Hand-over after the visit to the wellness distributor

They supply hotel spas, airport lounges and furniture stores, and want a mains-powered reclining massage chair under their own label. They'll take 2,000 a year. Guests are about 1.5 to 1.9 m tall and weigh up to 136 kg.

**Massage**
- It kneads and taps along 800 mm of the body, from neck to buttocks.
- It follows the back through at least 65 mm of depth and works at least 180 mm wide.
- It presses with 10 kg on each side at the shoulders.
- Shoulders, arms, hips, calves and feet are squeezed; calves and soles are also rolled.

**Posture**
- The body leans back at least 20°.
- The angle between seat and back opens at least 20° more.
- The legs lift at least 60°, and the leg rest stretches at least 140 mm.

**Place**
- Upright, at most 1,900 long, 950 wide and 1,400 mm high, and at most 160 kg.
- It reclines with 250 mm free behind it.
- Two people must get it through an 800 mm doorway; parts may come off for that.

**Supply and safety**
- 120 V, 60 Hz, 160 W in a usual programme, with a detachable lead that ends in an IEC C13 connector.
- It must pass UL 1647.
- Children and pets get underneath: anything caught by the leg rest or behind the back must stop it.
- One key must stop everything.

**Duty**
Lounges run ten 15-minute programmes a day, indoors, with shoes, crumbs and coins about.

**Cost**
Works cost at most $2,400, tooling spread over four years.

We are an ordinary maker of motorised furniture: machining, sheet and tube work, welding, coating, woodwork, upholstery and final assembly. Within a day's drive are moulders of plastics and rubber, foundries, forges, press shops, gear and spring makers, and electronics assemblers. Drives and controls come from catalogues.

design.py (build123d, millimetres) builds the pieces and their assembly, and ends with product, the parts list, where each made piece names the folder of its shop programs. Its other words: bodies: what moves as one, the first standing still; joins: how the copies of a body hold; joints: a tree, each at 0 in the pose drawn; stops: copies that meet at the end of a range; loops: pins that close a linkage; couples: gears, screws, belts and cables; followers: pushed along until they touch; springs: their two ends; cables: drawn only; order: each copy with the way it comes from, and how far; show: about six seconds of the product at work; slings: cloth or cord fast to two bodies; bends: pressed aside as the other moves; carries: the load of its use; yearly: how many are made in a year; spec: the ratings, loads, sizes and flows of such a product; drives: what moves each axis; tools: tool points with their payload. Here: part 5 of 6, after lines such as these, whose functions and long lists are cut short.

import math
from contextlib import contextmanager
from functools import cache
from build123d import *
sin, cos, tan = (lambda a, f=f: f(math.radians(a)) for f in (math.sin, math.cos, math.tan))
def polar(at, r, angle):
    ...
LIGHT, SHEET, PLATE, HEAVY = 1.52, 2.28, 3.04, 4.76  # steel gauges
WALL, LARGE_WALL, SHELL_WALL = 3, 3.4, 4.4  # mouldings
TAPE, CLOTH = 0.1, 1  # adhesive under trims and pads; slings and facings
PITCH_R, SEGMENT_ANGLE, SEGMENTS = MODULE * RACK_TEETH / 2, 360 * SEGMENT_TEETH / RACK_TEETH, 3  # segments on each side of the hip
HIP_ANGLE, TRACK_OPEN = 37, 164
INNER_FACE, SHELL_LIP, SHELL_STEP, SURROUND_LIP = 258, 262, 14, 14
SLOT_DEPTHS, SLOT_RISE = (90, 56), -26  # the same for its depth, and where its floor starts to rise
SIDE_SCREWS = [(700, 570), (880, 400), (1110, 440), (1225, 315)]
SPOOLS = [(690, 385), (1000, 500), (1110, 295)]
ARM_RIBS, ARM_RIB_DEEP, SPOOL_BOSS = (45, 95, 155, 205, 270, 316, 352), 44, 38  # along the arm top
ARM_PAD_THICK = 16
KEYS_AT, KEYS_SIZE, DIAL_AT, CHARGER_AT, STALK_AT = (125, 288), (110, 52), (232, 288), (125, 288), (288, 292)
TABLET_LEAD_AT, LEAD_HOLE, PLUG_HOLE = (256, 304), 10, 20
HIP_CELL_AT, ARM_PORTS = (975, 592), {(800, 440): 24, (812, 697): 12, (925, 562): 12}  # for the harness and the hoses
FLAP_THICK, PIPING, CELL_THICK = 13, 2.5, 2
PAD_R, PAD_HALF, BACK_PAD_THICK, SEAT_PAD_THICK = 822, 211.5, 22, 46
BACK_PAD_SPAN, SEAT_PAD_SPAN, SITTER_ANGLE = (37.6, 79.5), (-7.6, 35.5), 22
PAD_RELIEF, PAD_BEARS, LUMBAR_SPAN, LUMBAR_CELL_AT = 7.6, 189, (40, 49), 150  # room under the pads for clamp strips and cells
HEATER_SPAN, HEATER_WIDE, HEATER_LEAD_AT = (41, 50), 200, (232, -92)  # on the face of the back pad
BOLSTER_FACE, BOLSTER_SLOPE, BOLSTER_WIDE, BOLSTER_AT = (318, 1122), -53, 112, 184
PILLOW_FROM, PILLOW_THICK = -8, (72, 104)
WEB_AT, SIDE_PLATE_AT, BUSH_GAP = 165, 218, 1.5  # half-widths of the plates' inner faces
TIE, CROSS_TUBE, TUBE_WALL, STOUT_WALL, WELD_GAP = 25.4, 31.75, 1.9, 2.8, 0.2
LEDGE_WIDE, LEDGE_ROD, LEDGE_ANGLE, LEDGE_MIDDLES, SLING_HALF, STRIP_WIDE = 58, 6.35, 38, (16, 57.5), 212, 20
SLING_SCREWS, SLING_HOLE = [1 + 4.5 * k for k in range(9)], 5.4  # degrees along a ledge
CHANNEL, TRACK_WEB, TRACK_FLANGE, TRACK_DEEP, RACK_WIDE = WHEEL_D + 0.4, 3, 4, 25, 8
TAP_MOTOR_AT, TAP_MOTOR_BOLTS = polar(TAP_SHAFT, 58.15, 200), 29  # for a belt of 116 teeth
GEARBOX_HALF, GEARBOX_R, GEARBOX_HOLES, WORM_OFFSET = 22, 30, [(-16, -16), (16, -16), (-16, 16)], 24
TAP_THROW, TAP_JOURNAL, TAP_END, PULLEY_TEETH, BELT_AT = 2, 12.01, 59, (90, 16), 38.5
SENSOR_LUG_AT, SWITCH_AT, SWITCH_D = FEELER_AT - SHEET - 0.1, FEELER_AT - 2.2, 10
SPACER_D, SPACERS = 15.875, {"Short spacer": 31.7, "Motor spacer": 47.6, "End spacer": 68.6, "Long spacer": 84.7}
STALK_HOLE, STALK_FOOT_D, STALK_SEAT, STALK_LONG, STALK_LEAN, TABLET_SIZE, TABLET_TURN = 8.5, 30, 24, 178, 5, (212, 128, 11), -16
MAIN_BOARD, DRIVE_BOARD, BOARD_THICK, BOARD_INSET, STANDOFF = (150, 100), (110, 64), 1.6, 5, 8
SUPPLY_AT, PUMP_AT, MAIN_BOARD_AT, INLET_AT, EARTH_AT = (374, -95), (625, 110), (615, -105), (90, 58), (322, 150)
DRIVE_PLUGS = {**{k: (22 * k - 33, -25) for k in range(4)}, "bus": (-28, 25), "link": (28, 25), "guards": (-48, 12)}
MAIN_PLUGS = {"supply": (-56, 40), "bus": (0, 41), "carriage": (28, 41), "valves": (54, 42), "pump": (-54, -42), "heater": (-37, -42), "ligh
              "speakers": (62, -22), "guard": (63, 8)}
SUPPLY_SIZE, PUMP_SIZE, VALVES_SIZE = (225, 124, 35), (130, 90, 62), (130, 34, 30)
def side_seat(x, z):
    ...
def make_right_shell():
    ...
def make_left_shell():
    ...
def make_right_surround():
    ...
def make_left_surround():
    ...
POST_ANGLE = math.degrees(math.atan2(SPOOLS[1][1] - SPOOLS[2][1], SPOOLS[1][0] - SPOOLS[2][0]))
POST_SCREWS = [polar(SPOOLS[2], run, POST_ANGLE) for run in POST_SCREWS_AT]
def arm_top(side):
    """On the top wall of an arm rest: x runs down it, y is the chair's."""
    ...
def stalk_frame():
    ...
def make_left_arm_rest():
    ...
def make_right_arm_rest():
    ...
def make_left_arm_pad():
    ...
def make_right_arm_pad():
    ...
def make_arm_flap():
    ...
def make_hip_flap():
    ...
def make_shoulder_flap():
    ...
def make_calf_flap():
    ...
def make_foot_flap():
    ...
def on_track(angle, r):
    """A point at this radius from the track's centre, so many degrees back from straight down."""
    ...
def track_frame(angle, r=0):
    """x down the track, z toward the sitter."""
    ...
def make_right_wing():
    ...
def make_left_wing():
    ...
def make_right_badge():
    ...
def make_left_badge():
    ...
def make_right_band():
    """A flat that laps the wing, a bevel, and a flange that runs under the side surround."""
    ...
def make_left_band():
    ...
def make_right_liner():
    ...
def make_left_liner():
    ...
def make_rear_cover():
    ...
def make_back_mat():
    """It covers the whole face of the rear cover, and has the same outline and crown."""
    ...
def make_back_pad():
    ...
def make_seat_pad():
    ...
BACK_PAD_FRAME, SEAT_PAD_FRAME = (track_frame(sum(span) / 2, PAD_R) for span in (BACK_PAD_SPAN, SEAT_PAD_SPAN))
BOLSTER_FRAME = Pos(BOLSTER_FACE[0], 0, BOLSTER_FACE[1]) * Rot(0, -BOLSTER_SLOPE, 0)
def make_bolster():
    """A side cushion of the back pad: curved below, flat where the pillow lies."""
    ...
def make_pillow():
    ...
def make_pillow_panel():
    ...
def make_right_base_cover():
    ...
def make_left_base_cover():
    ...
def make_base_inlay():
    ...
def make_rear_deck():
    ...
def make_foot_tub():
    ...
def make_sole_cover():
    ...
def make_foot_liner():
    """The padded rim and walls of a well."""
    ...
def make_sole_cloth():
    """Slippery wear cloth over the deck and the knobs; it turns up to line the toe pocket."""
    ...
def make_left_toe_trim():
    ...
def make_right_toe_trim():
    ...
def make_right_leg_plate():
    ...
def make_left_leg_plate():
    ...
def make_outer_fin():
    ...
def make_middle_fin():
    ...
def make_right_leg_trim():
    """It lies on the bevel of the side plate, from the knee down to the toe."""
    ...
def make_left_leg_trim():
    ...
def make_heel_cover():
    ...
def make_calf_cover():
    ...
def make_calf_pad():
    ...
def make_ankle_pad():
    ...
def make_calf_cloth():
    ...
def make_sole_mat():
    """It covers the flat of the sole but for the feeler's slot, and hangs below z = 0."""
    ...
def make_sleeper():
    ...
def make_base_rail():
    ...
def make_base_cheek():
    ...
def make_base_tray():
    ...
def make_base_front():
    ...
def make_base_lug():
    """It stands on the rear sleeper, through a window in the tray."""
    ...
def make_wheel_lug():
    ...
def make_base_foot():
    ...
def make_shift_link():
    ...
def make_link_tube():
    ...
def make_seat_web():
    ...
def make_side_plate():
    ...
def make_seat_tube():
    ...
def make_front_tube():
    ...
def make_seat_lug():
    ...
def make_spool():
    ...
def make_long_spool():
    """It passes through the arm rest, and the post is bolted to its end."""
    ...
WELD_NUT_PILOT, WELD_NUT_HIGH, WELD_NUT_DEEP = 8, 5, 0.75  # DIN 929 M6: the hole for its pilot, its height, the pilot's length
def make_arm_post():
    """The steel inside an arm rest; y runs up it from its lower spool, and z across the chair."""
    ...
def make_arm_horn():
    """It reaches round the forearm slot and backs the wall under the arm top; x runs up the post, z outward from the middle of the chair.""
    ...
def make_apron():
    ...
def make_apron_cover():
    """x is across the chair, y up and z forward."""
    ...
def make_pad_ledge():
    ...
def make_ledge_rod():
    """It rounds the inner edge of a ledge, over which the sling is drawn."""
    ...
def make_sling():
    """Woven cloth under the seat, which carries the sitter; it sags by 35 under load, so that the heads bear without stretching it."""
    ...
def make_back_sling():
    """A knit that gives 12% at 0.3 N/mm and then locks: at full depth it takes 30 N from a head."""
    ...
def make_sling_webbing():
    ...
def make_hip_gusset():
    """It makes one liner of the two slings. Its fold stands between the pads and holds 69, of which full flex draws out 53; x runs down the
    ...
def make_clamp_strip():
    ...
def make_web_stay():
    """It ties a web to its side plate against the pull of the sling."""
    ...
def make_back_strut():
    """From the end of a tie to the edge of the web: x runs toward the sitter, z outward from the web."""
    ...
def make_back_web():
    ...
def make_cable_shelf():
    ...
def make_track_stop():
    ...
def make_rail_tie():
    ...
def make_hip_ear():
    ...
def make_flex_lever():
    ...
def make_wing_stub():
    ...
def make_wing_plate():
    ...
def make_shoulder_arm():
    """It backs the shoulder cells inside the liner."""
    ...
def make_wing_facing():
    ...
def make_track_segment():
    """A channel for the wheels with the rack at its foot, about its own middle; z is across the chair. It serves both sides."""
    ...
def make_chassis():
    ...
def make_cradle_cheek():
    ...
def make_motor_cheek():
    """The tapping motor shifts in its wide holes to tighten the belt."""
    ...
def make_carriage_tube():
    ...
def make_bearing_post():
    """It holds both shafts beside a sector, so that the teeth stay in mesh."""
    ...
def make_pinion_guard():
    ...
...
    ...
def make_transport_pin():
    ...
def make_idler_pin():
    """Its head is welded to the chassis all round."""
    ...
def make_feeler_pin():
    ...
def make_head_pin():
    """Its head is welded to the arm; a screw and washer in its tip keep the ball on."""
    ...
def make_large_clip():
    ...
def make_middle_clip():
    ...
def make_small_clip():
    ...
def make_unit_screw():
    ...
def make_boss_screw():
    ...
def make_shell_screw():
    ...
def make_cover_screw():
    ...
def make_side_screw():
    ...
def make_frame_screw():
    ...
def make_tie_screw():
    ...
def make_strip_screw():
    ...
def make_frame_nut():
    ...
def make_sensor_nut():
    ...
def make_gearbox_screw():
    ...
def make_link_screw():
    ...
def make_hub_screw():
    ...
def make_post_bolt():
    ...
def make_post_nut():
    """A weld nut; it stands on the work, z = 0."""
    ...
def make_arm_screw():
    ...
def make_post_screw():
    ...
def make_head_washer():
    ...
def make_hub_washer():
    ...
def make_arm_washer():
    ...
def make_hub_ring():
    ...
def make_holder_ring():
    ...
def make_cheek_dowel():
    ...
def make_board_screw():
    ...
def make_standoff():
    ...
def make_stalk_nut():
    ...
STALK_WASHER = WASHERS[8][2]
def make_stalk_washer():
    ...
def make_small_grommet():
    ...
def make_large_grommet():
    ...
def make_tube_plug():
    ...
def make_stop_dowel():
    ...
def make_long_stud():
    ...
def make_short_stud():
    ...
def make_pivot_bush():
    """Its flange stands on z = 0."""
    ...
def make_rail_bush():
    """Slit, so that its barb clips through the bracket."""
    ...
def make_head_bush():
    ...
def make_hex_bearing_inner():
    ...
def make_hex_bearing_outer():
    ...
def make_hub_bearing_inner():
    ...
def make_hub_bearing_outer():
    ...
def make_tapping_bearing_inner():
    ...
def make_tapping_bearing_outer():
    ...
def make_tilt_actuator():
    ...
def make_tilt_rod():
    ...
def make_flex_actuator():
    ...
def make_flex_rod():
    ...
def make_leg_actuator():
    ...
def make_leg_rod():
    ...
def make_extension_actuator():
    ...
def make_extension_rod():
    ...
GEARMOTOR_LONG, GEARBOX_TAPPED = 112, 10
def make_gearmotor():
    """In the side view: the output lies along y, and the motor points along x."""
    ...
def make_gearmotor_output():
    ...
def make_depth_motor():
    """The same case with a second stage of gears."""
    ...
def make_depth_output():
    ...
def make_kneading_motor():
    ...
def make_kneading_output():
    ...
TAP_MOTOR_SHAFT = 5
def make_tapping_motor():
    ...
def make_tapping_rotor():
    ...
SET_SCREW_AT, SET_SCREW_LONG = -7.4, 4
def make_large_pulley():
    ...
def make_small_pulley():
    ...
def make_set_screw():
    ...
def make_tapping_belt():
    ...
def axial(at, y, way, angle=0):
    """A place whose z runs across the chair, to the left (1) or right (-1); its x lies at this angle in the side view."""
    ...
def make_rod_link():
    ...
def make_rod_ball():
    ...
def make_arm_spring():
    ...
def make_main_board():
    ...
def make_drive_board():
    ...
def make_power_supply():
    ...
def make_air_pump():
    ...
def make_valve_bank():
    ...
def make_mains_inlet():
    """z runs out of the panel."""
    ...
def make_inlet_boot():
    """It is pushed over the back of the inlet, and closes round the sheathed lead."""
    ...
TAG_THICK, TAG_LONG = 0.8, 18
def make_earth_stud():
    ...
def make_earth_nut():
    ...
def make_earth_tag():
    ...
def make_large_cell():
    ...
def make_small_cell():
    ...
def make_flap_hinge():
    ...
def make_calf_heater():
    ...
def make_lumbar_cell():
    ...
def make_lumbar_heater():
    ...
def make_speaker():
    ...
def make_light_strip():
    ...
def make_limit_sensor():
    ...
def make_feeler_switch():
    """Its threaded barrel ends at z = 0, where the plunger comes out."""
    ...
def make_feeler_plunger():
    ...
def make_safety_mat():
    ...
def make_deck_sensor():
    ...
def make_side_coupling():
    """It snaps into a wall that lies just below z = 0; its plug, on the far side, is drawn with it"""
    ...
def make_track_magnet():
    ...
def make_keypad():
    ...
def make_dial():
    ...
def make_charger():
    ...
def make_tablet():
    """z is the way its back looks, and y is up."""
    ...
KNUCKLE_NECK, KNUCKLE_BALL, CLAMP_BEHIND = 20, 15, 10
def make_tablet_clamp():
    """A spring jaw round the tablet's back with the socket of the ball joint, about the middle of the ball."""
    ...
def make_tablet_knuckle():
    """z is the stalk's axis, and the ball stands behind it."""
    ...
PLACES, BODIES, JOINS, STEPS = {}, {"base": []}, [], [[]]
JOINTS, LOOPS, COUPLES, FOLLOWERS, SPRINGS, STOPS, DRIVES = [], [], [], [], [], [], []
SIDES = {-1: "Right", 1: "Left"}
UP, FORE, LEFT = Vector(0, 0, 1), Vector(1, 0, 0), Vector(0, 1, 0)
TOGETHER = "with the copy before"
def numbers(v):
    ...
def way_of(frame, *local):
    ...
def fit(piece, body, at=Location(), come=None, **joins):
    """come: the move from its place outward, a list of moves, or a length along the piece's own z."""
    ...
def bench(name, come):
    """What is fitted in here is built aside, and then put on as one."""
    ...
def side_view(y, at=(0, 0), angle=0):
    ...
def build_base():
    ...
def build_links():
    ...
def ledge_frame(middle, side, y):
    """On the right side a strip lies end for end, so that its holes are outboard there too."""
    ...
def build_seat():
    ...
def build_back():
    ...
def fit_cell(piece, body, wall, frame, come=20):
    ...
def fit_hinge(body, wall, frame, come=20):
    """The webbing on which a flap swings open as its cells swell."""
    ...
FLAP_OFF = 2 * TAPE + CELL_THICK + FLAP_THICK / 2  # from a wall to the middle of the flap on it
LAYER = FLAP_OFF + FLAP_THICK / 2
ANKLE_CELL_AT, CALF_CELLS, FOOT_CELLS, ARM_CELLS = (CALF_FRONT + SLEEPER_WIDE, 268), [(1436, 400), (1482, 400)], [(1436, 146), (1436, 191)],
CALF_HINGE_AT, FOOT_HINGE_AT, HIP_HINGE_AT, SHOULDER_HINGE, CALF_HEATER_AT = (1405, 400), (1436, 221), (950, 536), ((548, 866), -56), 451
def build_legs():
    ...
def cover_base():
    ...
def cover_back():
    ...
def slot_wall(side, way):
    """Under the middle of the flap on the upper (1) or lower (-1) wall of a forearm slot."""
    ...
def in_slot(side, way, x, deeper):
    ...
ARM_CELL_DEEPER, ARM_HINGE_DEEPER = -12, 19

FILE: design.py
def build_side(side):
    name, top = SIDES[side], arm_top(side)
    with bench(name.lower() + " side", LEFT * side * 200):
        fit(name + " shell", "seat")
        fit(name + " surround", "seat", come=LEFT * -side * 180)
        with bench(name.lower() + " arm rest", LEFT * -side * 180):
            rest = fit(name + " arm rest", "seat")
            pad = fit(name + " arm pad", "seat", top, 30, glue=rest)
            for piece, at in ((("Keypad", KEYS_AT), ("Dial", DIAL_AT)) if side > 0 else (("Charger", CHARGER_AT),)):
                fit(piece, "seat", top * Pos(at[0], side * at[1], ARM_PAD_THICK + TAPE), 20, glue=pad)
            if side < 0:
                fit("Stalk foot", "seat", stalk_frame(), 50)
                under = stalk_frame() * Pos(0, 0, -STALK_GRIP) * Rot(0, 180, 0)
                for piece, off in (("Stalk foot", 0), ("Stalk washer", 0), ("Stalk nut", STALK_WASHER)):
                    fit(piece, "seat", under * Pos(0, 0, off), [way_of(under, 0, 0, 3), LEFT * side * 80])
                fit("Stalk", "seat", stalk_frame(), 80)
            for way in (-1, 1):
                straps = [fit_hinge("seat", rest, in_slot(side, way, x, ARM_HINGE_DEEPER), LEFT * -side * 90) for x in ARM_CELLS]
                for x in ARM_CELLS:
                    fit_cell("Small cell", "seat", rest, in_slot(side, way, x, ARM_CELL_DEEPER), LEFT * -side * 70)
                fit("Arm flap", "seat", slot_wall(side, way) * Pos(0, 0, CELL_THICK + 2 * TAPE), LEFT * -side * 90, glue=straps)
            with bench(name.lower() + " arm frame", LEFT * side * 130):
                post = fit("Arm post", "seat", axial(SPOOLS[2], side * (INNER_FACE + SPOOL_BOSS + TIE / 2), -1, POST_ANGLE - 90))
                horn = side_view(0, polar(SPOOLS[2], (TIE + HEAVY) / 2, POST_ANGLE - 90), POST_ANGLE) * Rot(-90 * side, 0, 0)
                fit("Arm horn", "seat", horn, FORE * 30, weld=post)
                for p in SPOOLS[1:]:
                    fit("Post nut", "seat", axial(p, side * (INNER_FACE + SPOOL_BOSS + TIE), side, POST_ANGLE), 10, weld=post)
            for p in POST_SCREWS:
                fit("Post screw", "seat", axial(p, side * (INNER_FACE + SPOOL_BOSS + TIE), side), 50)
            fit("Side coupling", "seat", axial(next(iter(ARM_PORTS)), side * (INNER_FACE + WALL), side), 30, snap=rest)
        for p in SIDE_SCREWS:
            fit("Shell screw", "seat", axial(p, side * (side_seat(*p) - 2 * WALL), -side), 150)
    for piece, p, inward in zip(("Side screw", "Post bolt", "Post bolt"), SPOOLS, (160, 200, 200)):
        fit(piece, "seat", axial(p, side * SIDE_PLATE_AT, -side), [LEFT * -side * inward, UP * 400])
    wall = rest
    for k in range(2):
        y = side * (INNER_FACE - k * LAYER)
        fit_cell("Large cell", "seat", wall, axial(HIP_CELL_AT, y, -side))
        wall = fit("Hip flap", "seat", side_view(y - side * FLAP_OFF), LEFT * -side * 20, glue=fit_hinge("seat", wall, axial(HIP_HINGE_AT, y, -side)))
    if side < 0:
        knuckle = stalk_frame() * Pos(0, 0, STALK_LONG)
        ball_at = knuckle * Pos(polar((0, 0), KNUCKLE_NECK, 180 + TABLET_TURN))
        tablet = Pos(ball_at.position) * Rot(0, 0, TABLET_TURN) * Location(Plane.YZ)
        pair = [fit("Tablet knuckle", "seat", knuckle, 30), fit("Tablet clamp", "tablet", tablet, TOGETHER)]
        fit("Tablet", "tablet", tablet * Pos(0, 0, -CLAMP_BEHIND), way_of(tablet, 160, 0, 0), clamp=pair[1])
        JOINTS.append({"name": "tablet", "type": "ball", "on": "seat", "moves": "tablet", "at": numbers(ball_at), "axis": numbers(way_of(tablet, 0, 0, -1)), "range": {"tilt": [-10, 10], "lean": [-10, 10], "turn": [-10, 10]}, "holds_by": pair})


def fit_sling(piece, body, middle):
    start, toward, y = track_frame(middle - LEDGE_ANGLE / 2), way_of(track_frame(middle), 0, 0, 330), SLING_HALF - STRIP_WIDE / 2
    with bench(piece.lower(), toward):
        sling = fit(piece, body, start)
        for side in SIDES:
            fit("Sling webbing", body, ledge_frame(middle, side, y), toward / 10, sew=sling)
    for side in SIDES:
        fit("Clamp strip", body, ledge_frame(middle, side, y), [toward / 4, LEFT * -side * y, toward * 2])
        for angle in SLING_SCREWS:
            fit("Strip screw", body, start * Rot(0, angle, 0) * Pos(0, side * y, CLOTH + SHEET - PAD_R), 20)
    return sling


def fit_pads():
    """Pads, pillow and strap come off for service; "glue" stands for their hook-and-loop tape and zips"""
    seat_sling, back_sling = (fit_sling(*sling) for sling in zip(("Sling", "Back sling"), ("seat", "back"), LEDGE_MIDDLES))
    fit("Hip gusset", "back", track_frame(HIP_ANGLE, PAD_R + CLOTH / 2), 400, sew=[seat_sling, back_sling])
    fit("Seat pad", "seat", SEAT_PAD_FRAME, 300, glue=seat_sling)
    lumbar = track_frame(LUMBAR_SPAN[0])
    for side in SIDES:
        fit("Lumbar cell", "back", lumbar * Pos(0, side * LUMBAR_CELL_AT, 0), 30, glue=back_sling)
    with bench("back pad", [way_of(BACK_PAD_FRAME, 0, 0, 25), way_of(BACK_PAD_FRAME, 60, 0, 400)]):
        pad = fit("Back pad", "back", BACK_PAD_FRAME)
        face = BACK_PAD_FRAME * Pos(0, 0, PAD_R + BACK_PAD_THICK + 4 * TAPE) * Rot(0, HEATER_SPAN[0] - sum(BACK_PAD_SPAN) / 2, 0)
        fit("Lumbar heater", "back", face, way_of(BACK_PAD_FRAME, 0, 0, 30), glue=pad)
    JOINS.append([pad, back_sling, "glue"])
    bolsters = [fit("Bolster", "back", BACK_PAD_FRAME * Pos(0, side * BOLSTER_AT, 0), [way_of(BACK_PAD_FRAME, 0, 0, 4), LEFT * -side * 100, way_of(BACK_PAD_FRAME, 0, 0, 300)], glue=pad) for side in SIDES]
    at = BOLSTER_FRAME * Pos(PILLOW_FROM, 0, 2 * TAPE)
    pillow = fit("Pillow", "back", at, 300, glue=bolsters)
    fit("Pillow panel", "back", at, 30, glue=pillow)
    fit("Pillow strap", "back", come=Vector(-60, 0, 160), glue=[pillow, "Right wing-1", "Left wing-1"])


build_base()
build_links()
build_seat()
build_back()
build_legs()
cover_base()
cover_back()
build_side(-1)
build_side(1)
fit_pads()

if __name__ == "__main__":
    assembly = Compound(children=[
        *[at * make_sleeper() for at in PLACES["Sleeper"]],  # Sleeper
        *[at * make_base_rail() for at in PLACES["Base rail"]],  # Base rail
        *[at * make_base_cheek() for at in PLACES["Base cheek"]],  # Base cheek
        *[at * make_frame_nut() for at in PLACES["Frame nut"]],  # Frame nut
        *[at * make_base_tray() for at in PLACES["Base tray"]],  # Base tray
        *[at * make_base_front() for at in PLACES["Base front"]],  # Base front
        *[at * make_base_lug() for at in PLACES["Base lug"]],  # Base lug
        *[at * make_wheel_lug() for at in PLACES["Wheel lug"]],  # Wheel lug
        *[at * make_base_foot() for at in PLACES["Base foot"]],  # Base foot
        *[at * make_wheel() for at in PLACES["Wheel"]],  # Wheel
        *[at * make_transport_pin() for at in PLACES["Transport pin"]],  # Transport pin
        *[at * make_small_clip() for at in PLACES["Small clip"]],  # Small clip
        *[at * make_power_supply() for at in PLACES["Power supply"]],  # Power supply
        *[at * make_unit_screw() for at in PLACES["Unit screw"]],  # Unit screw
        *[at * make_air_pump() for at in PLACES["Air pump"]],  # Air pump
        *[at * make_valve_bank() for at in PLACES["Valve bank"]],  # Valve bank
        *[at * make_standoff() for at in PLACES["Standoff"]],  # Standoff
        *[at * make_main_board() for at in PLACES["Main board"]],  # Main board
        *[at * make_board_screw() for at in PLACES["Board screw"]],  # Board screw
        *[at * make_mains_inlet() for at in PLACES["Mains inlet"]],  # Mains inlet
        *[at * make_inlet_boot() for at in PLACES["Inlet boot"]],  # Inlet boot
        *[at * make_earth_stud() for at in PLACES["Earth stud"]],  # Earth stud
        *[at * make_earth_tag() for at in PLACES["Earth tag"]],  # Earth tag
        *[at * make_earth_nut() for at in PLACES["Earth nut"]],  # Earth nut
        *[at * make_link_tube() for at in PLACES["Link tube"]],  # Link tube
        *[at * make_shift_link() for at in PLACES["Shift link"]],  # Shift link
        *[at * make_pivot_bush() for at in PLACES["Pivot bush"]],  # Pivot bush
        *[at * make_pivot_pin() for at in PLACES["Pivot pin"]],  # Pivot pin
        *[at * make_large_clip() for at in PLACES["Large clip"]],  # Large clip
        *[at * make_seat_web() for at in PLACES["Seat web"]],  # Seat web
        *[at * make_seat_tube() for at in PLACES["Seat tube"]],  # Seat tube
        *[at * make_front_tube() for at in PLACES["Front tube"]],  # Front tube
        *[at * make_seat_lug() for at in PLACES["Seat lug"]],  # Seat lug
        *[at * make_pad_ledge() for at in PLACES["Pad ledge"]],  # Pad ledge
        *[at * make_ledge_rod() for at in PLACES["Ledge rod"]],  # Ledge rod
        *[at * make_web_stay() for at in PLACES["Web stay"]],  # Web stay

        *[at * make_side_plate() for at in PLACES["Side plate"]],  # Side plate
        *[at * make_spool() for at in PLACES["Spool"]],  # Spool
        *[at * make_long_spool() for at in PLACES["Long spool"]],  # Long spool
        *[at * make_apron() for at in PLACES["Apron"]],  # Apron
        *[at * make_drive_board() for at in PLACES["Drive board"]],  # Drive board
        *[at * make_apron_cover() for at in PLACES["Apron cover"]],  # Apron cover
        *[at * make_track_segment() for at in PLACES["Track segment"]],  # Track segment
        *[at * make_boss_screw() for at in PLACES["Boss screw"]],  # Boss screw
        *[at * make_track_stop() for at in PLACES["Track stop"]],  # Track stop
        *[at * make_frame_screw() for at in PLACES["Frame screw"]],  # Frame screw
        *[at * make_track_magnet() for at in PLACES["Track magnet"]],  # Track magnet
        *[at * make_tilt_actuator() for at in PLACES["Tilt actuator"]],  # Tilt actuator
        *[at * make_tilt_rod() for at in PLACES["Tilt rod"]],  # Tilt rod
        *[at * make_clevis_pin() for at in PLACES["Clevis pin"]],  # Clevis pin
        *[at * make_middle_clip() for at in PLACES["Middle clip"]],  # Middle clip
        *[at * make_rear_deck() for at in PLACES["Rear deck"]],  # Rear deck
        *[at * make_cover_screw() for at in PLACES["Cover screw"]],  # Cover screw
        *[at * make_deck_sensor() for at in PLACES["Deck sensor"]],  # Deck sensor
        *[at * make_back_web() for at in PLACES["Back web"]],  # Back web
        *[at * make_rail_tie() for at in PLACES["Rail tie"]],  # Rail tie
        *[at * make_flex_lever() for at in PLACES["Flex lever"]],  # Flex lever
        *[at * make_back_strut() for at in PLACES["Back strut"]],  # Back strut
        *[at * make_hip_ear() for at in PLACES["Hip ear"]],  # Hip ear
        *[at * make_wing_stub() for at in PLACES["Wing stub"]],  # Wing stub
        *[at * make_wing_plate() for at in PLACES["Wing plate"]],  # Wing plate
        *[at * make_shoulder_arm() for at in PLACES["Shoulder arm"]],  # Shoulder arm
        *[at * make_cable_shelf() for at in PLACES["Cable shelf"]],  # Cable shelf
        *[at * make_tube_plug() for at in PLACES["Tube plug"]],  # Tube plug
        *[at * make_chassis() for at in PLACES["Chassis"]],  # Chassis
        *[at * make_carriage_tube() for at in PLACES["Carriage tube"]],  # Carriage tube
        *[at * make_pinion_guard() for at in PLACES["Pinion guard"]],  # Pinion guard
        *[at * make_bearing_post() for at in PLACES["Bearing post"]],  # Bearing post
        *[at * make_idler_pin() for at in PLACES["Idler pin"]],  # Idler pin
        *[at * make_large_grommet() for at in PLACES["Large grommet"]],  # Large grommet
        *[at * make_sensor_nut() for at in PLACES["Sensor nut"]],  # Sensor nut
        *[at * make_limit_sensor() for at in PLACES["Limit sensor"]],  # Limit sensor
        *[at * make_gearmotor() for at in PLACES["Gearmotor"]],  # Gearmotor
        *[at * make_gearmotor_output() for at in PLACES["Gearmotor output"]],  # Gearmotor output
        *[at * make_gearbox_screw() for at in PLACES["Gearbox screw"]],  # Gearbox screw
        *[at * make_hex_bearing_outer() for at in PLACES["Hex bearing outer"]],  # Hex bearing outer
        *[at * make_hex_bearing_inner() for at in PLACES["Hex bearing inner"]],  # Hex bearing inner
        *[at * make_depth_motor() for at in PLACES["Depth motor"]],  # Depth motor
        *[at * make_depth_output() for at in PLACES["Depth output"]],  # Depth output
        *[at * make_pinion() for at in PLACES["Pinion"]],  # Pinion
        *[at * make_depth_shaft() for at in PLACES["Depth shaft"]],  # Depth shaft
        *[at * make_kneading_motor() for at in PLACES["Kneading motor"]],  # Kneading motor
        *[at * make_kneading_output() for at in PLACES["Kneading output"]],  # Kneading output
        *[at * make_kneading_shaft() for at in PLACES["Kneading shaft"]],  # Kneading shaft
        *[at * make_cradle_cheek() for at in PLACES["Cradle cheek"]],  # Cradle cheek
        *[at * make_tapping_bearing_outer() for at in PLACES["Tapping bearing outer"]],  # Tapping bearing outer
        *[at * make_tapping_bearing_inner() for at in PLACES["Tapping bearing inner"]],  # Tapping bearing inner
        *[at * make_motor_cheek() for at in PLACES["Motor cheek"]],  # Motor cheek
        *[at * make_cheek_dowel() for at in PLACES["Cheek dowel"]],  # Cheek dowel
        *[at * make_tapping_shaft() for at in PLACES["Tapping shaft"]],  # Tapping shaft
        *[at * make_tapping_motor() for at in PLACES["Tapping motor"]],  # Tapping motor
        *[at * make_tapping_rotor() for at in PLACES["Tapping rotor"]],  # Tapping rotor
        *[at * make_small_pulley() for at in PLACES["Small pulley"]],  # Small pulley
        *[at * make_set_screw() for at in PLACES["Set screw"]],  # Set screw
        *[at * make_large_pulley() for at in PLACES["Large pulley"]],  # Large pulley
        *[at * make_tapping_belt() for at in PLACES["Tapping belt"]],  # Tapping belt
        *[at * make_hub_spacer() for at in PLACES["Hub spacer"]],  # Hub spacer
        *[at * make_arm_holder() for at in PLACES["Arm holder"]],  # Arm holder
        *[at * make_hub_bearing_outer() for at in PLACES["Hub bearing outer"]],  # Hub bearing outer
        *[at * make_hub_bearing_inner() for at in PLACES["Hub bearing inner"]],  # Hub bearing inner
        *[at * make_holder_ring() for at in PLACES["Holder ring"]],  # Holder ring
        *[at * make_slant_hub() for at in PLACES["Slant hub"]],  # Slant hub
        *[at * make_hub_ring() for at in PLACES["Hub ring"]],  # Hub ring
        *[at * make_stop_dowel() for at in PLACES["Stop dowel"]],  # Stop dowel
        *[at * make_long_stud() for at in PLACES["Long stud"]],  # Long stud
        *[at * make_right_massage_arm() for at in PLACES["Right massage arm"]],  # Right massage arm
        *[at * make_head_pin() for at in PLACES["Head pin"]],  # Head pin
        *[at * make_short_stud() for at in PLACES["Short stud"]],  # Short stud
        *[at * make_arm_sleeve() for at in PLACES["Arm sleeve"]],  # Arm sleeve
        *[at * make_arm_washer() for at in PLACES["Arm washer"]],  # Arm washer
        *[at * make_arm_screw() for at in PLACES["Arm screw"]],  # Arm screw
        *[at * make_arm_spring() for at in PLACES["Arm spring"]],  # Arm spring
        *[at * make_massage_head() for at in PLACES["Massage head"]],  # Massage head
        *[at * make_head_bush() for at in PLACES["Head bush"]],  # Head bush
        *[at * make_head_washer() for at in PLACES["Head washer"]],  # Head washer
        *[at * make_lower_roller() for at in PLACES["Lower roller"]],  # Lower roller
        *[at * make_hub_washer() for at in PLACES["Hub washer"]],  # Hub washer
        *[at * make_hub_screw() for at in PLACES["Hub screw"]],  # Hub screw
        *[at * make_rod_link() for at in PLACES["Rod link"]],  # Rod link
        *[at * make_rod_ball() for at in PLACES["Rod ball"]],  # Rod ball
        *[at * make_link_screw() for at in PLACES["Link screw"]],  # Link screw
        *[at * make_left_massage_arm() for at in PLACES["Left massage arm"]],  # Left massage arm
        *[at * make_travel_shaft() for at in PLACES["Travel shaft"]],  # Travel shaft
        *[at * make_guide_wheel() for at in PLACES["Guide wheel"]],  # Guide wheel
        *[at * make_flex_actuator() for at in PLACES["Flex actuator"]],  # Flex actuator
        *[at * make_flex_rod() for at in PLACES["Flex rod"]],  # Flex rod
        *[at * make_calf_plate() for at in PLACES["Calf plate"]],  # Calf plate
        *[at * make_calf_tube() for at in PLACES["Calf tube"]],  # Calf tube
        *[at * make_calf_cheek() for at in PLACES["Calf cheek"]],  # Calf cheek
        *[at * make_fin_blade() for at in PLACES["Fin blade"]],  # Fin blade
        *[at * make_leg_lever() for at in PLACES["Leg lever"]],  # Leg lever
        *[at * make_extender_lug() for at in PLACES["Extender lug"]],  # Extender lug
        *[at * make_guide_bracket() for at in PLACES["Guide bracket"]],  # Guide bracket
        *[at * make_rail_bush() for at in PLACES["Rail bush"]],  # Rail bush
        *[at * make_floating_bracket() for at in PLACES["Floating bracket"]],  # Floating bracket
        *[at * make_motor_bracket() for at in PLACES["Motor bracket"]],  # Motor bracket
        *[at * make_middle_fin() for at in PLACES["Middle fin"]],  # Middle fin
        *[at * make_outer_fin() for at in PLACES["Outer fin"]],  # Outer fin
        *[at * make_small_cell() for at in PLACES["Small cell"]],  # Small cell
        *[at * make_flap_hinge() for at in PLACES["Flap hinge"]],  # Flap hinge
        *[at * make_calf_flap() for at in PLACES["Calf flap"]],  # Calf flap
        *[at * make_motor_spacer() for at in PLACES["Motor spacer"]],  # Motor spacer
        *[at * make_knob_roller() for at in PLACES["Knob roller"]],  # Knob roller
        *[at * make_end_spacer() for at in PLACES["End spacer"]],  # End spacer
        *[at * make_calf_shaft() for at in PLACES["Calf shaft"]],  # Calf shaft
        *[at * make_foot_frame() for at in PLACES["Foot frame"]],  # Foot frame
        *[at * make_foot_bridge() for at in PLACES["Foot bridge"]],  # Foot bridge
        *[at * make_leg_rail() for at in PLACES["Leg rail"]],  # Leg rail
        *[at * make_heel_guard() for at in PLACES["Heel guard"]],  # Heel guard
        *[at * make_sensor_lug() for at in PLACES["Sensor lug"]],  # Sensor lug
        *[at * make_deck_rib() for at in PLACES["Deck rib"]],  # Deck rib
        *[at * make_wheel_pin() for at in PLACES["Wheel pin"]],  # Wheel pin
        *[at * make_feeler_lever() for at in PLACES["Feeler lever"]],  # Feeler lever
        *[at * make_feeler_pin() for at in PLACES["Feeler pin"]],  # Feeler pin
        *[at * make_feeler_switch() for at in PLACES["Feeler switch"]],  # Feeler switch
        *[at * make_feeler_plunger() for at in PLACES["Feeler plunger"]],  # Feeler plunger
        *[at * make_sole_gear() for at in PLACES["Sole gear"]],  # Sole gear
        *[at * make_short_spacer() for at in PLACES["Short spacer"]],  # Short spacer
        *[at * make_sole_shaft() for at in PLACES["Sole shaft"]],  # Sole shaft
        *[at * make_long_spacer() for at in PLACES["Long spacer"]],  # Long spacer
        *[at * make_sole_cover() for at in PLACES["Sole cover"]],  # Sole cover
        *[at * make_sole_mat() for at in PLACES["Sole mat"]],  # Sole mat
        *[at * make_right_leg_plate() for at in PLACES["Right leg plate"]],  # Right leg plate
        *[at * make_right_leg_trim() for at in PLACES["Right leg trim"]],  # Right leg trim
        *[at * make_left_leg_plate() for at in PLACES["Left leg plate"]],  # Left leg plate
        *[at * make_left_leg_trim() for at in PLACES["Left leg trim"]],  # Left leg trim
        *[at * make_foot_deck() for at in PLACES["Foot deck"]],  # Foot deck
        *[at * make_sole_cloth() for at in PLACES["Sole cloth"]],  # Sole cloth
        *[at * make_foot_tub() for at in PLACES["Foot tub"]],  # Foot tub
        *[at * make_right_toe_trim() for at in PLACES["Right toe trim"]],  # Right toe trim
        *[at * make_foot_liner() for at in PLACES["Foot liner"]],  # Foot liner
        *[at * make_foot_flap() for at in PLACES["Foot flap"]],  # Foot flap
        *[at * make_left_toe_trim() for at in PLACES["Left toe trim"]],  # Left toe trim
        *[at * make_extension_actuator() for at in PLACES["Extension actuator"]],  # Extension actuator
        *[at * make_extension_rod() for at in PLACES["Extension rod"]],  # Extension rod
        *[at * make_heel_cover() for at in PLACES["Heel cover"]],  # Heel cover
        *[at * make_safety_mat() for at in PLACES["Safety mat"]],  # Safety mat
        *[at * make_calf_cover() for at in PLACES["Calf cover"]],  # Calf cover
        *[at * make_ankle_pad() for at in PLACES["Ankle pad"]],  # Ankle pad
        *[at * make_calf_pad() for at in PLACES["Calf pad"]],  # Calf pad
        *[at * make_calf_cloth() for at in PLACES["Calf cloth"]],  # Calf cloth
        *[at * make_calf_heater() for at in PLACES["Calf heater"]],  # Calf heater
        *[at * make_leg_actuator() for at in PLACES["Leg actuator"]],  # Leg actuator
        *[at * make_leg_rod() for at in PLACES["Leg rod"]],  # Leg rod
        *[at * make_right_base_cover() for at in PLACES["Right base cover"]],  # Right base cover
        *[at * make_base_inlay() for at in PLACES["Base inlay"]],  # Base inlay
        *[at * make_left_base_cover() for at in PLACES["Left base cover"]],  # Left base cover
        *[at * make_light_strip() for at in PLACES["Light strip"]],  # Light strip
        *[at * make_small_grommet() for at in PLACES["Small grommet"]],  # Small grommet
        *[at * make_right_wing() for at in PLACES["Right wing"]],  # Right wing
        *[at * make_wing_facing() for at in PLACES["Wing facing"]],  # Wing facing
        *[at * make_right_band() for at in PLACES["Right band"]],  # Right band
        *[at * make_right_badge() for at in PLACES["Right badge"]],  # Right badge
        *[at * make_speaker() for at in PLACES["Speaker"]],  # Speaker
        *[at * make_right_liner() for at in PLACES["Right liner"]],  # Right liner
        *[at * make_speaker_grille() for at in PLACES["Speaker grille"]],  # Speaker grille
        *[at * make_large_cell() for at in PLACES["Large cell"]],  # Large cell
        *[at * make_shoulder_flap() for at in PLACES["Shoulder flap"]],  # Shoulder flap
        *[at * make_left_wing() for at in PLACES["Left wing"]],  # Left wing
        *[at * make_left_band() for at in PLACES["Left band"]],  # Left band
        *[at * make_left_badge() for at in PLACES["Left badge"]],  # Left badge
        *[at * make_left_liner() for at in PLACES["Left liner"]],  # Left liner
        *[at * make_rear_cover() for at in PLACES["Rear cover"]],  # Rear cover
        *[at * make_tie_screw() for at in PLACES["Tie screw"]],  # Tie screw
        *[at * make_back_mat() for at in PLACES["Back mat"]],  # Back mat
        *[at * make_right_shell() for at in PLACES["Right shell"]],  # Right shell
        *[at * make_right_surround() for at in PLACES["Right surround"]],  # Right surround
        *[at * make_right_arm_rest() for at in PLACES["Right arm rest"]],  # Right arm rest
        *[at * make_right_arm_pad() for at in PLACES["Right arm pad"]],  # Right arm pad
        *[at * make_charger() for at in PLACES["Charger"]],  # Charger
        *[at * make_stalk_foot() for at in PLACES["Stalk foot"]],  # Stalk foot
        *[at * make_stalk_washer() for at in PLACES["Stalk washer"]],  # Stalk washer
        *[at * make_stalk_nut() for at in PLACES["Stalk nut"]],  # Stalk nut
        *[at * make_stalk() for at in PLACES["Stalk"]],  # Stalk
        *[at * make_arm_flap() for at in PLACES["Arm flap"]],  # Arm flap
        *[at * make_arm_post() for at in PLACES["Arm post"]],  # Arm post
        *[at * make_arm_horn() for at in PLACES["Arm horn"]],  # Arm horn
        *[at * make_post_nut() for at in PLACES["Post nut"]],  # Post nut
        *[at * make_post_screw() for at in PLACES["Post screw"]],  # Post screw
        *[at * make_side_coupling() for at in PLACES["Side coupling"]],  # Side coupling
        *[at * make_shell_screw() for at in PLACES["Shell screw"]],  # Shell screw
        *[at * make_side_screw() for at in PLACES["Side screw"]],  # Side screw
        *[at * make_post_bolt() for at in PLACES["Post bolt"]],  # Post bolt
        *[at * make_hip_flap() for at in PLACES["Hip flap"]],  # Hip flap
        *[at * make_tablet_knuckle() for at in PLACES["Tablet knuckle"]],  # Tablet knuckle
        *[at * make_tablet_clamp() for at in PLACES["Tablet clamp"]],  # Tablet clamp
        *[at * make_tablet() for at in PLACES["Tablet"]],  # Tablet
        *[at * make_left_shell() for at in PLACES["Left shell"]],  # Left shell
        *[at * make_left_surround() for at in PLACES["Left surround"]],  # Left surround
        *[at * make_left_arm_rest() for at in PLACES["Left arm rest"]],  # Left arm rest
        *[at * make_left_arm_pad() for at in PLACES["Left arm pad"]],  # Left arm pad
        *[at * make_keypad() for at in PLACES["Keypad"]],  # Keypad
        *[at * make_dial() for at in PLACES["Dial"]],  # Dial
        *[at * make_sling() for at in PLACES["Sling"]],  # Sling
        *[at * make_sling_webbing() for at in PLACES["Sling webbing"]],  # Sling webbing
        *[at * make_clamp_strip() for at in PLACES["Clamp strip"]],  # Clamp strip
        *[at * make_strip_screw() for at in PLACES["Strip screw"]],  # Strip screw
        *[at * make_back_sling() for at in PLACES["Back sling"]],  # Back sling
        *[at * make_hip_gusset() for at in PLACES["Hip gusset"]],  # Hip gusset
        *[at * make_seat_pad() for at in PLACES["Seat pad"]],  # Seat pad
        *[at * make_lumbar_cell() for at in PLACES["Lumbar cell"]],  # Lumbar cell
        *[at * make_back_pad() for at in PLACES["Back pad"]],  # Back pad
        *[at * make_lumbar_heater() for at in PLACES["Lumbar heater"]],  # Lumbar heater
        *[at * make_bolster() for at in PLACES["Bolster"]],  # Bolster
        *[at * make_pillow() for at in PLACES["Pillow"]],  # Pillow
        *[at * make_pillow_panel() for at in PLACES["Pillow panel"]],  # Pillow panel
        *[at * make_pillow_strap() for at in PLACES["Pillow strap"]],  # Pillow strap
    ])


# ---------------------------------------------------------------- the product
IVORY, BEIGE, CREAM, BLACK = "#e9e3db plastic", "#c9bda8 plastic", "#dcd4c3 plastic", "#1b1b1b plastic"


def pair(*names):
    return [f"{side} {name}" for name in names for side in SIDES.values()]


def made(material, finish, *names):
    return {name: {"folder": name.lower().replace(" ", "_"), "material": material, "finish": finish} for name in names}


def bought(what, *parts, finish=BLACK, **more):
    """parts: name and grams of each piece of the unit."""
    return {name: {"bought": what, "finish": finish, "grams": grams, **more} for name, grams in parts}


def thread(male, d, pitch, start, end):
    return {"male": male, "d": d, "pitch": pitch, "from": list(start), "to": list(end)}


PIECES = {
    **made("mild steel S235", "black paint", "Sleeper", "Base rail", "Base tray", "Base front", "Base lug", "Wheel lug", "Shift link", "Link tube", "Seat web", "Web stay", "Front tube", "Seat lug", "Spool", "Apron", "Pad ledge",
           "Back web", "Back strut", "Hip ear", "Flex lever", "Wing stub", "Wing plate", "Shoulder arm", "Chassis", "Carriage tube", "Bearing post", "Pinion guard", "Calf tube", "Calf cheek", "Fin blade", "Guide bracket",
           "Leg lever", "Extender lug", "Motor bracket", "Foot frame", "Foot bridge", "Heel guard", "Sensor lug", "Floating bracket", "Feeler lever", "Deck rib", "Foot deck",
           "Ledge rod", "Cable shelf", "Long spool", "Arm post"),
    **made("structural steel S355", "black paint", "Base cheek", "Side plate", "Seat tube", "Rail tie", "Calf plate", "Leg rail", "Arm horn"),
    **made("structural steel S355", "zinc steel", *pair("massage arm")),
    **made("mild steel S235", "zinc steel", "Clamp strip", "Hub spacer"),
    **made("aluminium 6063-T6", "aluminium", *SPACERS),
    **made("aluminium A380", "aluminium", "Arm holder"),
    **made("steel C45", "blackened steel", "Cradle cheek", "Motor cheek", "Travel shaft", "Depth shaft", "Kneading shaft", "Sole shaft", "Calf shaft", "Tapping shaft"),
    **made("free-cutting steel 11SMnPb30", "blackened steel", "Slant hub", "Transport pin", "Feeler pin", "Arm sleeve"),
    **made("cold-heading steel C10C", "blackened steel", "Pivot pin", "Clevis pin"),
    **made("cold-heading steel C10C", "zinc steel", "Head pin", "Wheel pin"),
    **made("cold-heading steel C10C", "black paint", "Idler pin"),
    **made("sintered steel", "steel", "Pinion"),
    **made("spring steel", "steel", "Arm spring"),
    **made("aluminium 6061-T6", "#1b1b1b paint", "Stalk"),
    **made("ABS", IVORY, *pair("shell", "leg trim"), "Foot tub", "Sole cover"),
    **made("ABS", CREAM, *pair("leg plate", "band")),
    **made("ABS", BEIGE, *pair("surround", "arm rest", "wing")),
    **made("ABS", "chrome", *pair("badge", "toe trim")),
    **made("ABS", BLACK, *pair("base cover"), "Base inlay", "Rear deck", "Rear cover", "Heel cover", "Calf cover", "Apron cover", "Stalk foot"),
    **made("PA6-GF30", BLACK, "Track segment", "Sole gear"),
    **made("acetal (POM)", BLACK, "Wheel", "Guide wheel", "Knob roller", "Head bush"),
    **made("silicone", "dark grey plastic", "Massage head", "Lower roller"),
    **made("rubber", "black rubber", "Base foot"),
    **made("foam", BEIGE, *pair("arm pad", "liner"), "Arm flap", "Hip flap", "Shoulder flap", "Calf flap", "Foot flap", "Foot liner", "Outer fin", "Calf pad", "Ankle pad", "Seat pad", "Back pad", "Bolster"),
    **made("foam", CREAM, "Pillow", "Pillow panel", "Middle fin"),
    **made("leather", BEIGE, "Pillow strap", "Wing facing"),
    **made("fabric", "dark grey plastic", "Sling", "Back sling", "Sling webbing"),
    **made("fabric", BEIGE, "Hip gusset", "Sole cloth", "Calf cloth", "Flap hinge"),
    **made("felt", "dark grey plastic", "Speaker grille"),
    **made("FR4", "green", "Main board", "Drive board"),
    **{name: {"bought": what} for name, what in {
        "Unit screw": "TAPPING 4.2x9.5", "Frame screw": "ISO7380 M4x8", "Tie screw": "ISO7380 M5x30", "Strip screw": "ISO7380 M5x8",
        "Frame nut": "CLINCH M4", "Sensor nut": "CLINCH M3", "Boss screw": "TAPPING 4.2x13", "Shell screw": "TAPPING 4.2x19", "Cover screw": "TAPPING 4.8x13", "Side screw": "TAPPING 6.3x55",
        "Gearbox screw": "ISO4762 M4x10", "Earth stud": "STUD M4x10", "Earth nut": "ISO4032 M4", "Link screw": "ISO4762 M5x20", "Board screw": "ISO7045 M3x6", "Standoff": "STANDOFF M3x8", "Stalk nut": "ISO4032 M8", "Set screw": "ISO4026 M3x4", "Stop dowel": "ISO2338 4x16",
        "Hub screw": "ISO4762 M6x16", "Post bolt": "ISO4762 M6x110", "Arm screw": "ISO7380 M8x16", "Post screw": "TAPPING 4.2x38", "Cheek dowel": "ISO2338 6x55",
        **{clip: f"DIN6799 {groove}" for clip, groove, *_ in CLIPS.values()}}.items()},
    **bought("flanged ball bearing FR6-ZZ, 3/8 in hexagon bore", ("Hex bearing outer", 7), ("Hex bearing inner", 5), finish="steel", material="bearing steel 100Cr6"),
    **bought("flanged ball bearing F6801-ZZ, 12x21x5, flange 23x1.1", ("Tapping bearing outer", 4.5), ("Tapping bearing inner", 2.5), finish="steel", material="bearing steel 100Cr6"),
    **bought("double-row angular contact ball bearing 3805-2RS, 25x37x10", ("Hub bearing outer", 21), ("Hub bearing inner", 13), finish="steel", material="bearing steel 100Cr6"),
    **bought("retaining ring DIN 471 25x1.2", ("Hub ring", 1.9), finish="blackened steel", material="spring steel", flexible=True),
    **bought("internal retaining ring DIN 472 37x1.5", ("Holder ring", 4.1), finish="blackened steel", material="spring steel", flexible=True),
    **bought("round steel spacer 12 x 25, tapped M4", ("Track stop", 20), finish="zinc steel"),
    **bought("hexagon weld nut DIN 929 M6, unplated", ("Post nut", 3), finish="black paint", material="cold-heading steel C10C"),
    **bought("flanged plain bush 12x14x6, flange 20x1, steel-backed PTFE", ("Pivot bush", 3), finish="steel", material="mild steel S235"),
    **bought("slit clip bearing for a 7/8 in rail in 3 mm sheet", ("Rail bush", 2), material="acetal (POM)"),
    **bought("round-head grooved stud ISO 8746 4x20", ("Long stud", 2.4), finish="zinc steel"),
    **bought("round-head grooved stud ISO 8746 4x10", ("Short stud", 1.4), finish="zinc steel"),
    **bought("large washer ISO 7093 M8", ("Stalk washer", 6), finish="zinc steel"),
    **bought("large washer ISO 7093 M8, hardened", ("Arm washer", 6), finish="zinc steel"),
    **bought("large washer ISO 7093 M6", ("Hub washer", 2.8), finish="zinc steel"),
    **bought("large washer ISO 7093 M4", ("Head washer", 0.8), finish="zinc steel"),
    **bought("open rubber grommet for a 16 hole", ("Small grommet", 1), finish="black rubber", material="rubber"),
    **bought("open rubber grommet for a 24 hole", ("Large grommet", 2), finish="black rubber", material="rubber"),
    **bought("ribbed plug for 1 in square tube", ("Tube plug", 3), material="HDPE"),
    **bought("linear actuator 24 V 2.5 A, 4000 N, 8 mm/s, 195 stroke, self-locking worm, with Hall sensor and limit switches", ("Tilt actuator", 1700), ("Tilt rod", 400)),
    **bought("linear actuator 24 V 2.5 A, 4000 N, 6 mm/s, 63 stroke, self-locking worm, with Hall sensor and limit switches", ("Flex actuator", 1600), ("Flex rod", 250)),
    **bought("linear actuator 24 V 2.5 A, 2000 N, 16 mm/s, 300 stroke, self-locking worm, with Hall sensor and limit switches", ("Leg actuator", 1800), ("Leg rod", 500)),
    **bought("in-line linear actuator 24 V 1.5 A, 750 N, 15 mm/s, 160 stroke, self-locking, with Hall sensor and limit switches", ("Extension actuator", 800), ("Extension rod", 250)),
    **bought("worm gear motor 24 V 2.5 A, 60:1, 8 N m at 30 rpm, 40 rpm free, 3/8 in hexagon hollow shaft, with Hall encoder", ("Gearmotor", 820), ("Gearmotor output", 80)),
    **bought("worm gear motor 24 V 2.5 A, 60:1, 8 N m at 30 rpm, 40 rpm free, 1/2 in hexagon hollow shaft, with Hall encoder and output index", ("Kneading motor", 830), ("Kneading output", 90)),
    **bought("worm and spur gear motor 24 V 2.5 A, 150:1, 18 N m at 12 rpm, 16 rpm free, 3/8 in hexagon hollow shaft, with Hall encoder", ("Depth motor", 900), ("Depth output", 80)),
    **bought("DC motor 775, 24 V 2 A, 0.16 N m, 3000 rpm free, with Hall sensor", ("Tapping motor", 240), ("Tapping rotor", 110), finish="zinc steel"),
    **bought("timing pulley 2 mm pitch, 90 teeth, bore 12, hub tapped M3", ("Large pulley", 62), finish="aluminium"),
    **bought("timing pulley 2 mm pitch, 16 teeth, bore 5, hub tapped M3", ("Small pulley", 4), finish="aluminium"),
    **bought("timing belt 2 mm pitch x 6, 116 teeth", ("Tapping belt", 3), finish="black rubber", material="rubber"),
    **bought("link with two rod ends, bore 5", ("Rod link", 16), ("Rod ball", 5), finish="zinc steel"),
    **bought("enclosed switching supply 100-120 V to 24 V 18.8 A 450 W, with terminal cover", ("Power supply", 850), finish="aluminium"),
    **bought("snap-in appliance inlet IEC 60320 C14 with switch and 5x20 fuse T10A", ("Mains inlet", 30)),
    **bought("insulating boot for a fused appliance inlet", ("Inlet boot", 12), material="rubber"),
    **bought("snap-in panel coupling with keyed plug, 8 poles and 2 air ways", ("Side coupling", 22)),
    **bought("plunger limit switch M10x1, normally closed, spring return 4 N, trips at 1.5, stroke 8", ("Feeler switch", 14), ("Feeler plunger", 3), finish="zinc steel"),
    **bought("pressure-sensitive switching mat 360 x 124, trips at 30 N, with a second lead for the next mat", ("Safety mat", 190), finish="black rubber", material="rubber"),
    **bought("pressure-sensitive switching mat 6 thick, cut to the sole, trips at 30 N, with monitoring resistor", ("Sole mat", 550), finish="black rubber", material="rubber"),
    **bought("pressure-sensitive switching mat 4 thick, cut to the rear cover, trips at 30 N, with monitoring resistor", ("Back mat", 1080), finish="black rubber", material="rubber"),
    **bought("infrared distance sensor 5 V, 20 to 300 mm", ("Deck sensor", 6)),
    **bought("crimped earth ring terminal 4.3, serrated", ("Earth tag", 1), finish="zinc steel", material="brass C260"),
    **bought("diaphragm air pump 24 V 1.2 A, 30 l/min, with four outlets and a relief valve at 0.4 bar", ("Air pump", 1100)),
    **bought("bank of six 3/2 solenoid air valves 24 V 0.1 A, venting when off, with serial driver", ("Valve bank", 320)),
    **bought("air cell 140 x 96, TPU-coated nylon, drawn empty", ("Large cell", 22), material="TPU"),
    **bought("air cell 130 x 44, TPU-coated nylon, drawn empty", ("Small cell", 10), material="TPU"),
    **bought("air cell 130 x 80, TPU-coated nylon, drawn empty", ("Lumbar cell", 18), material="TPU"),
    **bought("cloth-faced heating pad 24 V 15 W with thermostat and thermal fuse", ("Lumbar heater", 30), finish=BEIGE, material="silicone"),
    **bought("cloth-faced heating pad 24 V 5 W with thermostat and thermal fuse", ("Calf heater", 10), finish=BEIGE, material="silicone"),
    **bought("speaker 44 mm, 4 ohm 3 W", ("Speaker", 45)),
    **bought("LED strip 24 V 2 W, 200 long", ("Light strip", 5), finish="white plastic"),
    **bought("Hall limit sensor 5 V with lead", ("Limit sensor", 4)),
    **bought("disc magnet 6x2", ("Track magnet", 0.4), finish="steel"),
    **bought("keypad with latching stop key", ("Keypad", 30), finish="dark grey plastic"),
    **bought("jog dial with encoder", ("Dial", 25), finish="chrome"),
    **bought("wireless charging pad 24 V 10 W", ("Charger", 35), finish="dark grey plastic"),
    **bought("8 inch control tablet 24 V 6 W with Bluetooth amplifier", ("Tablet", 380), finish="#4a4644 plastic"),
    **bought("tablet holder: spring clip on a friction ball joint", ("Tablet clamp", 70), ("Tablet knuckle", 20), finish="#2a2828 plastic"),
}
for name, threads in {
    **{name: [thread(False, 4, 0.7, (u, way * GEARBOX_HALF, v), (u, way * (GEARBOX_HALF - GEARBOX_TAPPED), v)) for u, v in GEARBOX_HOLES for way in (-1, 1)] for name in ("Gearmotor", "Kneading motor", "Depth motor")},
    "Track stop": [thread(False, 4, 0.7, (0, 0, 0), (0, 0, TRACK_DEEP))],
    "Post nut": [thread(False, 6, 1, (0, 0, -WELD_NUT_DEEP), (0, 0, WELD_NUT_HIGH))],
    "Feeler switch": [thread(True, SWITCH_D, 1, (0, 0, 0), (0, 0, TIE))],
    "Tapping motor": [thread(False, 4, 0.7, (way * TAP_MOTOR_BOLTS / 2, 0, 0), (way * TAP_MOTOR_BOLTS / 2, 0, -6.5)) for way in (-1, 1)],
    **{name: [thread(False, 3, 0.5, (-d / 2 - SET_SCREW_LONG, 0, SET_SCREW_AT), (-d / 2, 0, SET_SCREW_AT))] for name, d in (("Small pulley", TAP_MOTOR_SHAFT), ("Large pulley", TAP_JOURNAL))},
    "Tablet knuckle": [thread(False, 8, 1.25, (0, 0, 2.5 - KNUCKLE_THREAD), (0, 0, 3))],
}.items():
    PIECES[name]["threads"] = threads


CABLES = []
MAINS_D, BUS_D, MOTOR_D, SIGNAL_D, TWIN_D, WIRE_D, HEATER_D, MAIN_HOSE_D, HOSE_D, CHANNEL_D = 6.5, 6, 4.5, 4, 3, 2.4, 1.6, 6, 5, 1.6

LEAD, HOSE, BEND = "black rubber", "light grey rubber", 3.4  # bends in diameters
PLUG_HIGH, FIRST_LANE, LANE_PITCH, ARM_LANE, HEM_AT = 7, 172, 5.8, 360, 228
RISER_TOP, KNEE_RISER, ARM_TEE = [(662, 258), (660, 290)], 1226, INNER_FACE + SLOT_DEPTHS[0] - 6


def cable(d, finish, *runs):
    """A run is a body and the corners of the way on which the cable is tied to it; between two runs the cable hangs free."""
    through = []
    for body, *corners in runs:
        corners = [Vector(p) for p in corners]
        ways = [(b - a).normalized() for a, b in zip(corners, corners[1:])]
        marks = [(corners[0], ways[0])]
        for corner, arrive, leave in zip(corners[1:], ways, ways[1:]):
            ease = max(BEND * d * tan(arrive.get_angle(leave) / 2), d)
            marks += [(corner - arrive * ease, arrive), (corner + leave * ease, leave)]
        through += [[body, numbers(p), numbers(way)] for p, way in (*marks, (corners[-1], ways[-1]))]
    CABLES.append({"d": d, "finish": finish, "through": through})


def within(frame, *points):
    return [(frame * Pos(*p)).position for p in points]


def on_copy(copy, *points):
    piece, number = copy.split("-")
    return within(PLACES[piece][int(number) - 1], *points)


def socket(board, name, rise=18):
    """From a plug straight off its board."""
    at = (MAIN_PLUGS if board == "Main board-1" else DRIVE_PLUGS)[name]
    return on_copy(board, *((*at, BOARD_THICK + PLUG_HIGH + up) for up in (0, rise)))


def main_socket(name, rise=18):
    return socket("Main board-1", name, rise)


def pump_outlet(k):
    return on_copy("Air pump-1", *((PUMP_SIZE[0] / 2 + out, 14 * k - 21, 24 + 7 * k) for out in (0, 24)))


def valve_outlet(bank, k, rise=22):
    return on_copy(bank, *(((k - 2.5) * VALVES_SIZE[0] / 6, 0, VALVES_SIZE[2] + up) for up in (0, rise)))


def in_plane(y, *points):
    return [(x, y, z) for x, z in points]


def lane(side, k):
    """Between a web and a side plate the leads lie side by side."""
    return side * (FIRST_LANE + k * LANE_PITCH)


def up_the_link(start, y, *onward, cross=712):
    """From the base to the seat, beside the rear link, so that the span is longest with the chair upright."""
    last = Vector(start[-1])
    across = [] if last.X > 700 else [(cross - 45 * (abs(y - last.Y) < 45), last.Y, last.Z)]
    return ("base", *start, *across, *in_plane(y, *((max(cross, last.X), last.Z + up) for up in (0, 22)))), ("seat", *in_plane(y, *RISER_TOP), *onward)


def over_the_hip(start, y, *onward, **more):
    """Through the hip's own axis."""
    below, above = ([on_track(HIP_ANGLE + way * off, PITCH_R) for off in (4, 6.5)] for way in (-1, 1))
    return *up_the_link(start, y, *in_plane(y, *below[::-1]), **more), ("back", *in_plane(y, *above), *onward)


def into_the_arm(d, finish, start, y, offset, onward, *free_runs, **more):
    """One length from the base to the side's coupling, and one from there on."""
    (x, z), side = (a + b for a, b in zip(next(iter(ARM_PORTS)), offset)), math.copysign(1, y)
    cable(d, finish, *up_the_link(start, y, (x, y, z), (x, side * (INNER_FACE + WALL - 22), z), **more))
    cable(d, finish, ("seat", (x, side * (INNER_FACE + WALL + 5), z), (x, side * ARM_LANE, z), *onward), *free_runs)


def through_the_arm_top(side, x, y, height, lane_y=322):
    """Up behind the forearm slot, and forward over the horn."""
    return within(arm_top(side), (70, side * ARM_LANE, -50), (70, side * lane_y, -14), (x, side * lane_y, -14), (x, side * y, -14), (x, side * y, height))


def down_the_extender(side, x, start, *onward):
    """Tied down the actuator's case, then in a loop that rolls as the foot section slides."""
    return ("calf", *start, (x, side * 28, 340), (x, side * 28, 150)), ("foot", (x, side * 28, 130), (x, side * 28, 98), (x, side * 120, 98), (x, side * 120, 208), *onward)


def wire_base():
    rear, front = (SUPPLY_AT[0] + way * SUPPLY_SIZE[0] / 2 for way in (-1, 1))
    x, y, z = on_copy("Mains inlet-1", (0, 0, -26))[0]
    cable(MAINS_D, LEAD, ("base", (x, y, z), (x + 46, y, z), (x + 46, 42, z), (x - 4, 42 - 50, z), (x - 4, -70, z), (rear, -70, z)))
    start, tag = on_copy("Mains inlet-1", (-16, 0, -26), (-16, 0, -157)), on_copy("Earth tag-1", (TAG_LONG + 22, 0, 2), (TAG_LONG, 0, 2))
    cable(WIRE_D, "green plastic", ("base", *start, *tag))
    _, y, z = main_socket("supply")[1]
    cable(HOSE_D, LEAD, ("base", *in_plane(y, (front, z - 12), (front + 12, z - 12), (front + 32, z)), *main_socket("supply")[::-1]))
    _, y, z = main_socket("pump", 28)[1]
    cable(TWIN_D, LEAD, ("base", *main_socket("pump", 28), (535, y, z), (535, PUMP_AT[1], z), (PUMP_AT[0] - PUMP_SIZE[0] / 2, PUMP_AT[1], z)))
    cable(SIGNAL_D, LEAD, ("base", *main_socket("valves", 34), *valve_outlet("Valve bank-1", 4)[::-1]))
    cable(MAIN_HOSE_D, HOSE, ("base", *on_copy("Air pump-1", (11, -20, PUMP_SIZE[2]), (11, -20, 86)), *valve_outlet("Valve bank-1", 3, 56)[::-1]))
    cable(TWIN_D, LEAD, ("base", *main_socket("guard", 40), (480, -50, 120), *on_copy("Deck sensor-1", (0, -30, -25), (0, 0, -25), (0, 0, 0))))


def wire_seat():
    board = lambda name, rise=26: socket("Drive board-1", name, rise)
    y = lane(1, 0)
    cable(BUS_D, LEAD, *up_the_link(main_socket("bus", 22), y, *in_plane(y, (1040, 280), (1130, 178)), *board("bus", 60)[::-1], cross=704))
    y = lane(1, 1)
    cable(MOTOR_D, LEAD, ("tilt case", *on_copy("Tilt actuator-1", (58, 102, 0), (58, 112, 0))), *up_the_link([(450, 160, 76)], y, *in_plane(y, (1020, 280), (1110, 128)), *board(0, 70)[::-1]))
    for k, name in ((1, "Flex"), (2, "Leg")):
        end = on_copy(name + " actuator-1", (58, 70, 36), (58, 70, 24))
        cable(MOTOR_D, LEAD, ("seat", *board(k, 110), *in_plane(end[0].Y, (1000, 148), (930, 148))), (name.lower() + " case", *end))
    into_the_arm(SIGNAL_D, LEAD, main_socket("keys"), lane(1, 6), (-5, 4), through_the_arm_top(1, *KEYS_AT, ARM_PAD_THICK), cross=720)
    x, y = KEYS_AT[0] + 6, KEYS_AT[1]
    cable(TWIN_D, LEAD, ("seat", *within(arm_top(1), (x, y, ARM_PAD_THICK), (x, y, -16), (x, 320, -16), (DIAL_AT[0], 320, -16), (*DIAL_AT, -16), (*DIAL_AT, ARM_PAD_THICK))))
    into_the_arm(SIGNAL_D, LEAD, main_socket("tablet"), lane(-1, 5.7), (-5, 4), through_the_arm_top(-1, *TABLET_LEAD_AT, 46, 330), ("tablet", *on_copy("Tablet clamp-1", (0, -34, -4.5), (0, -15, -4.5))))
    into_the_arm(TWIN_D, LEAD, main_socket("tablet", 24), lane(-1, 6.4), (-5, -4), through_the_arm_top(-1, *CHARGER_AT, ARM_PAD_THICK))
    _, slot, hip = ARM_PORTS
    for side in SIDES:
        into_the_arm(HOSE_D, HOSE, valve_outlet("Valve bank-1", 1 + side, 22), lane(side, 7), (4, 4), [(hip[0], side * ARM_LANE, hip[1]), (hip[0], side * INNER_FACE, hip[1])], cross=718)
        tee = (slot[0], side * ARM_TEE, slot[1])
        into_the_arm(HOSE_D, HOSE, valve_outlet("Valve bank-1", 3 + side * 2, 28), lane(side, 7), (4, -4), [(slot[0], side * (ARM_LANE + 10), slot[1]), tee], cross=724)
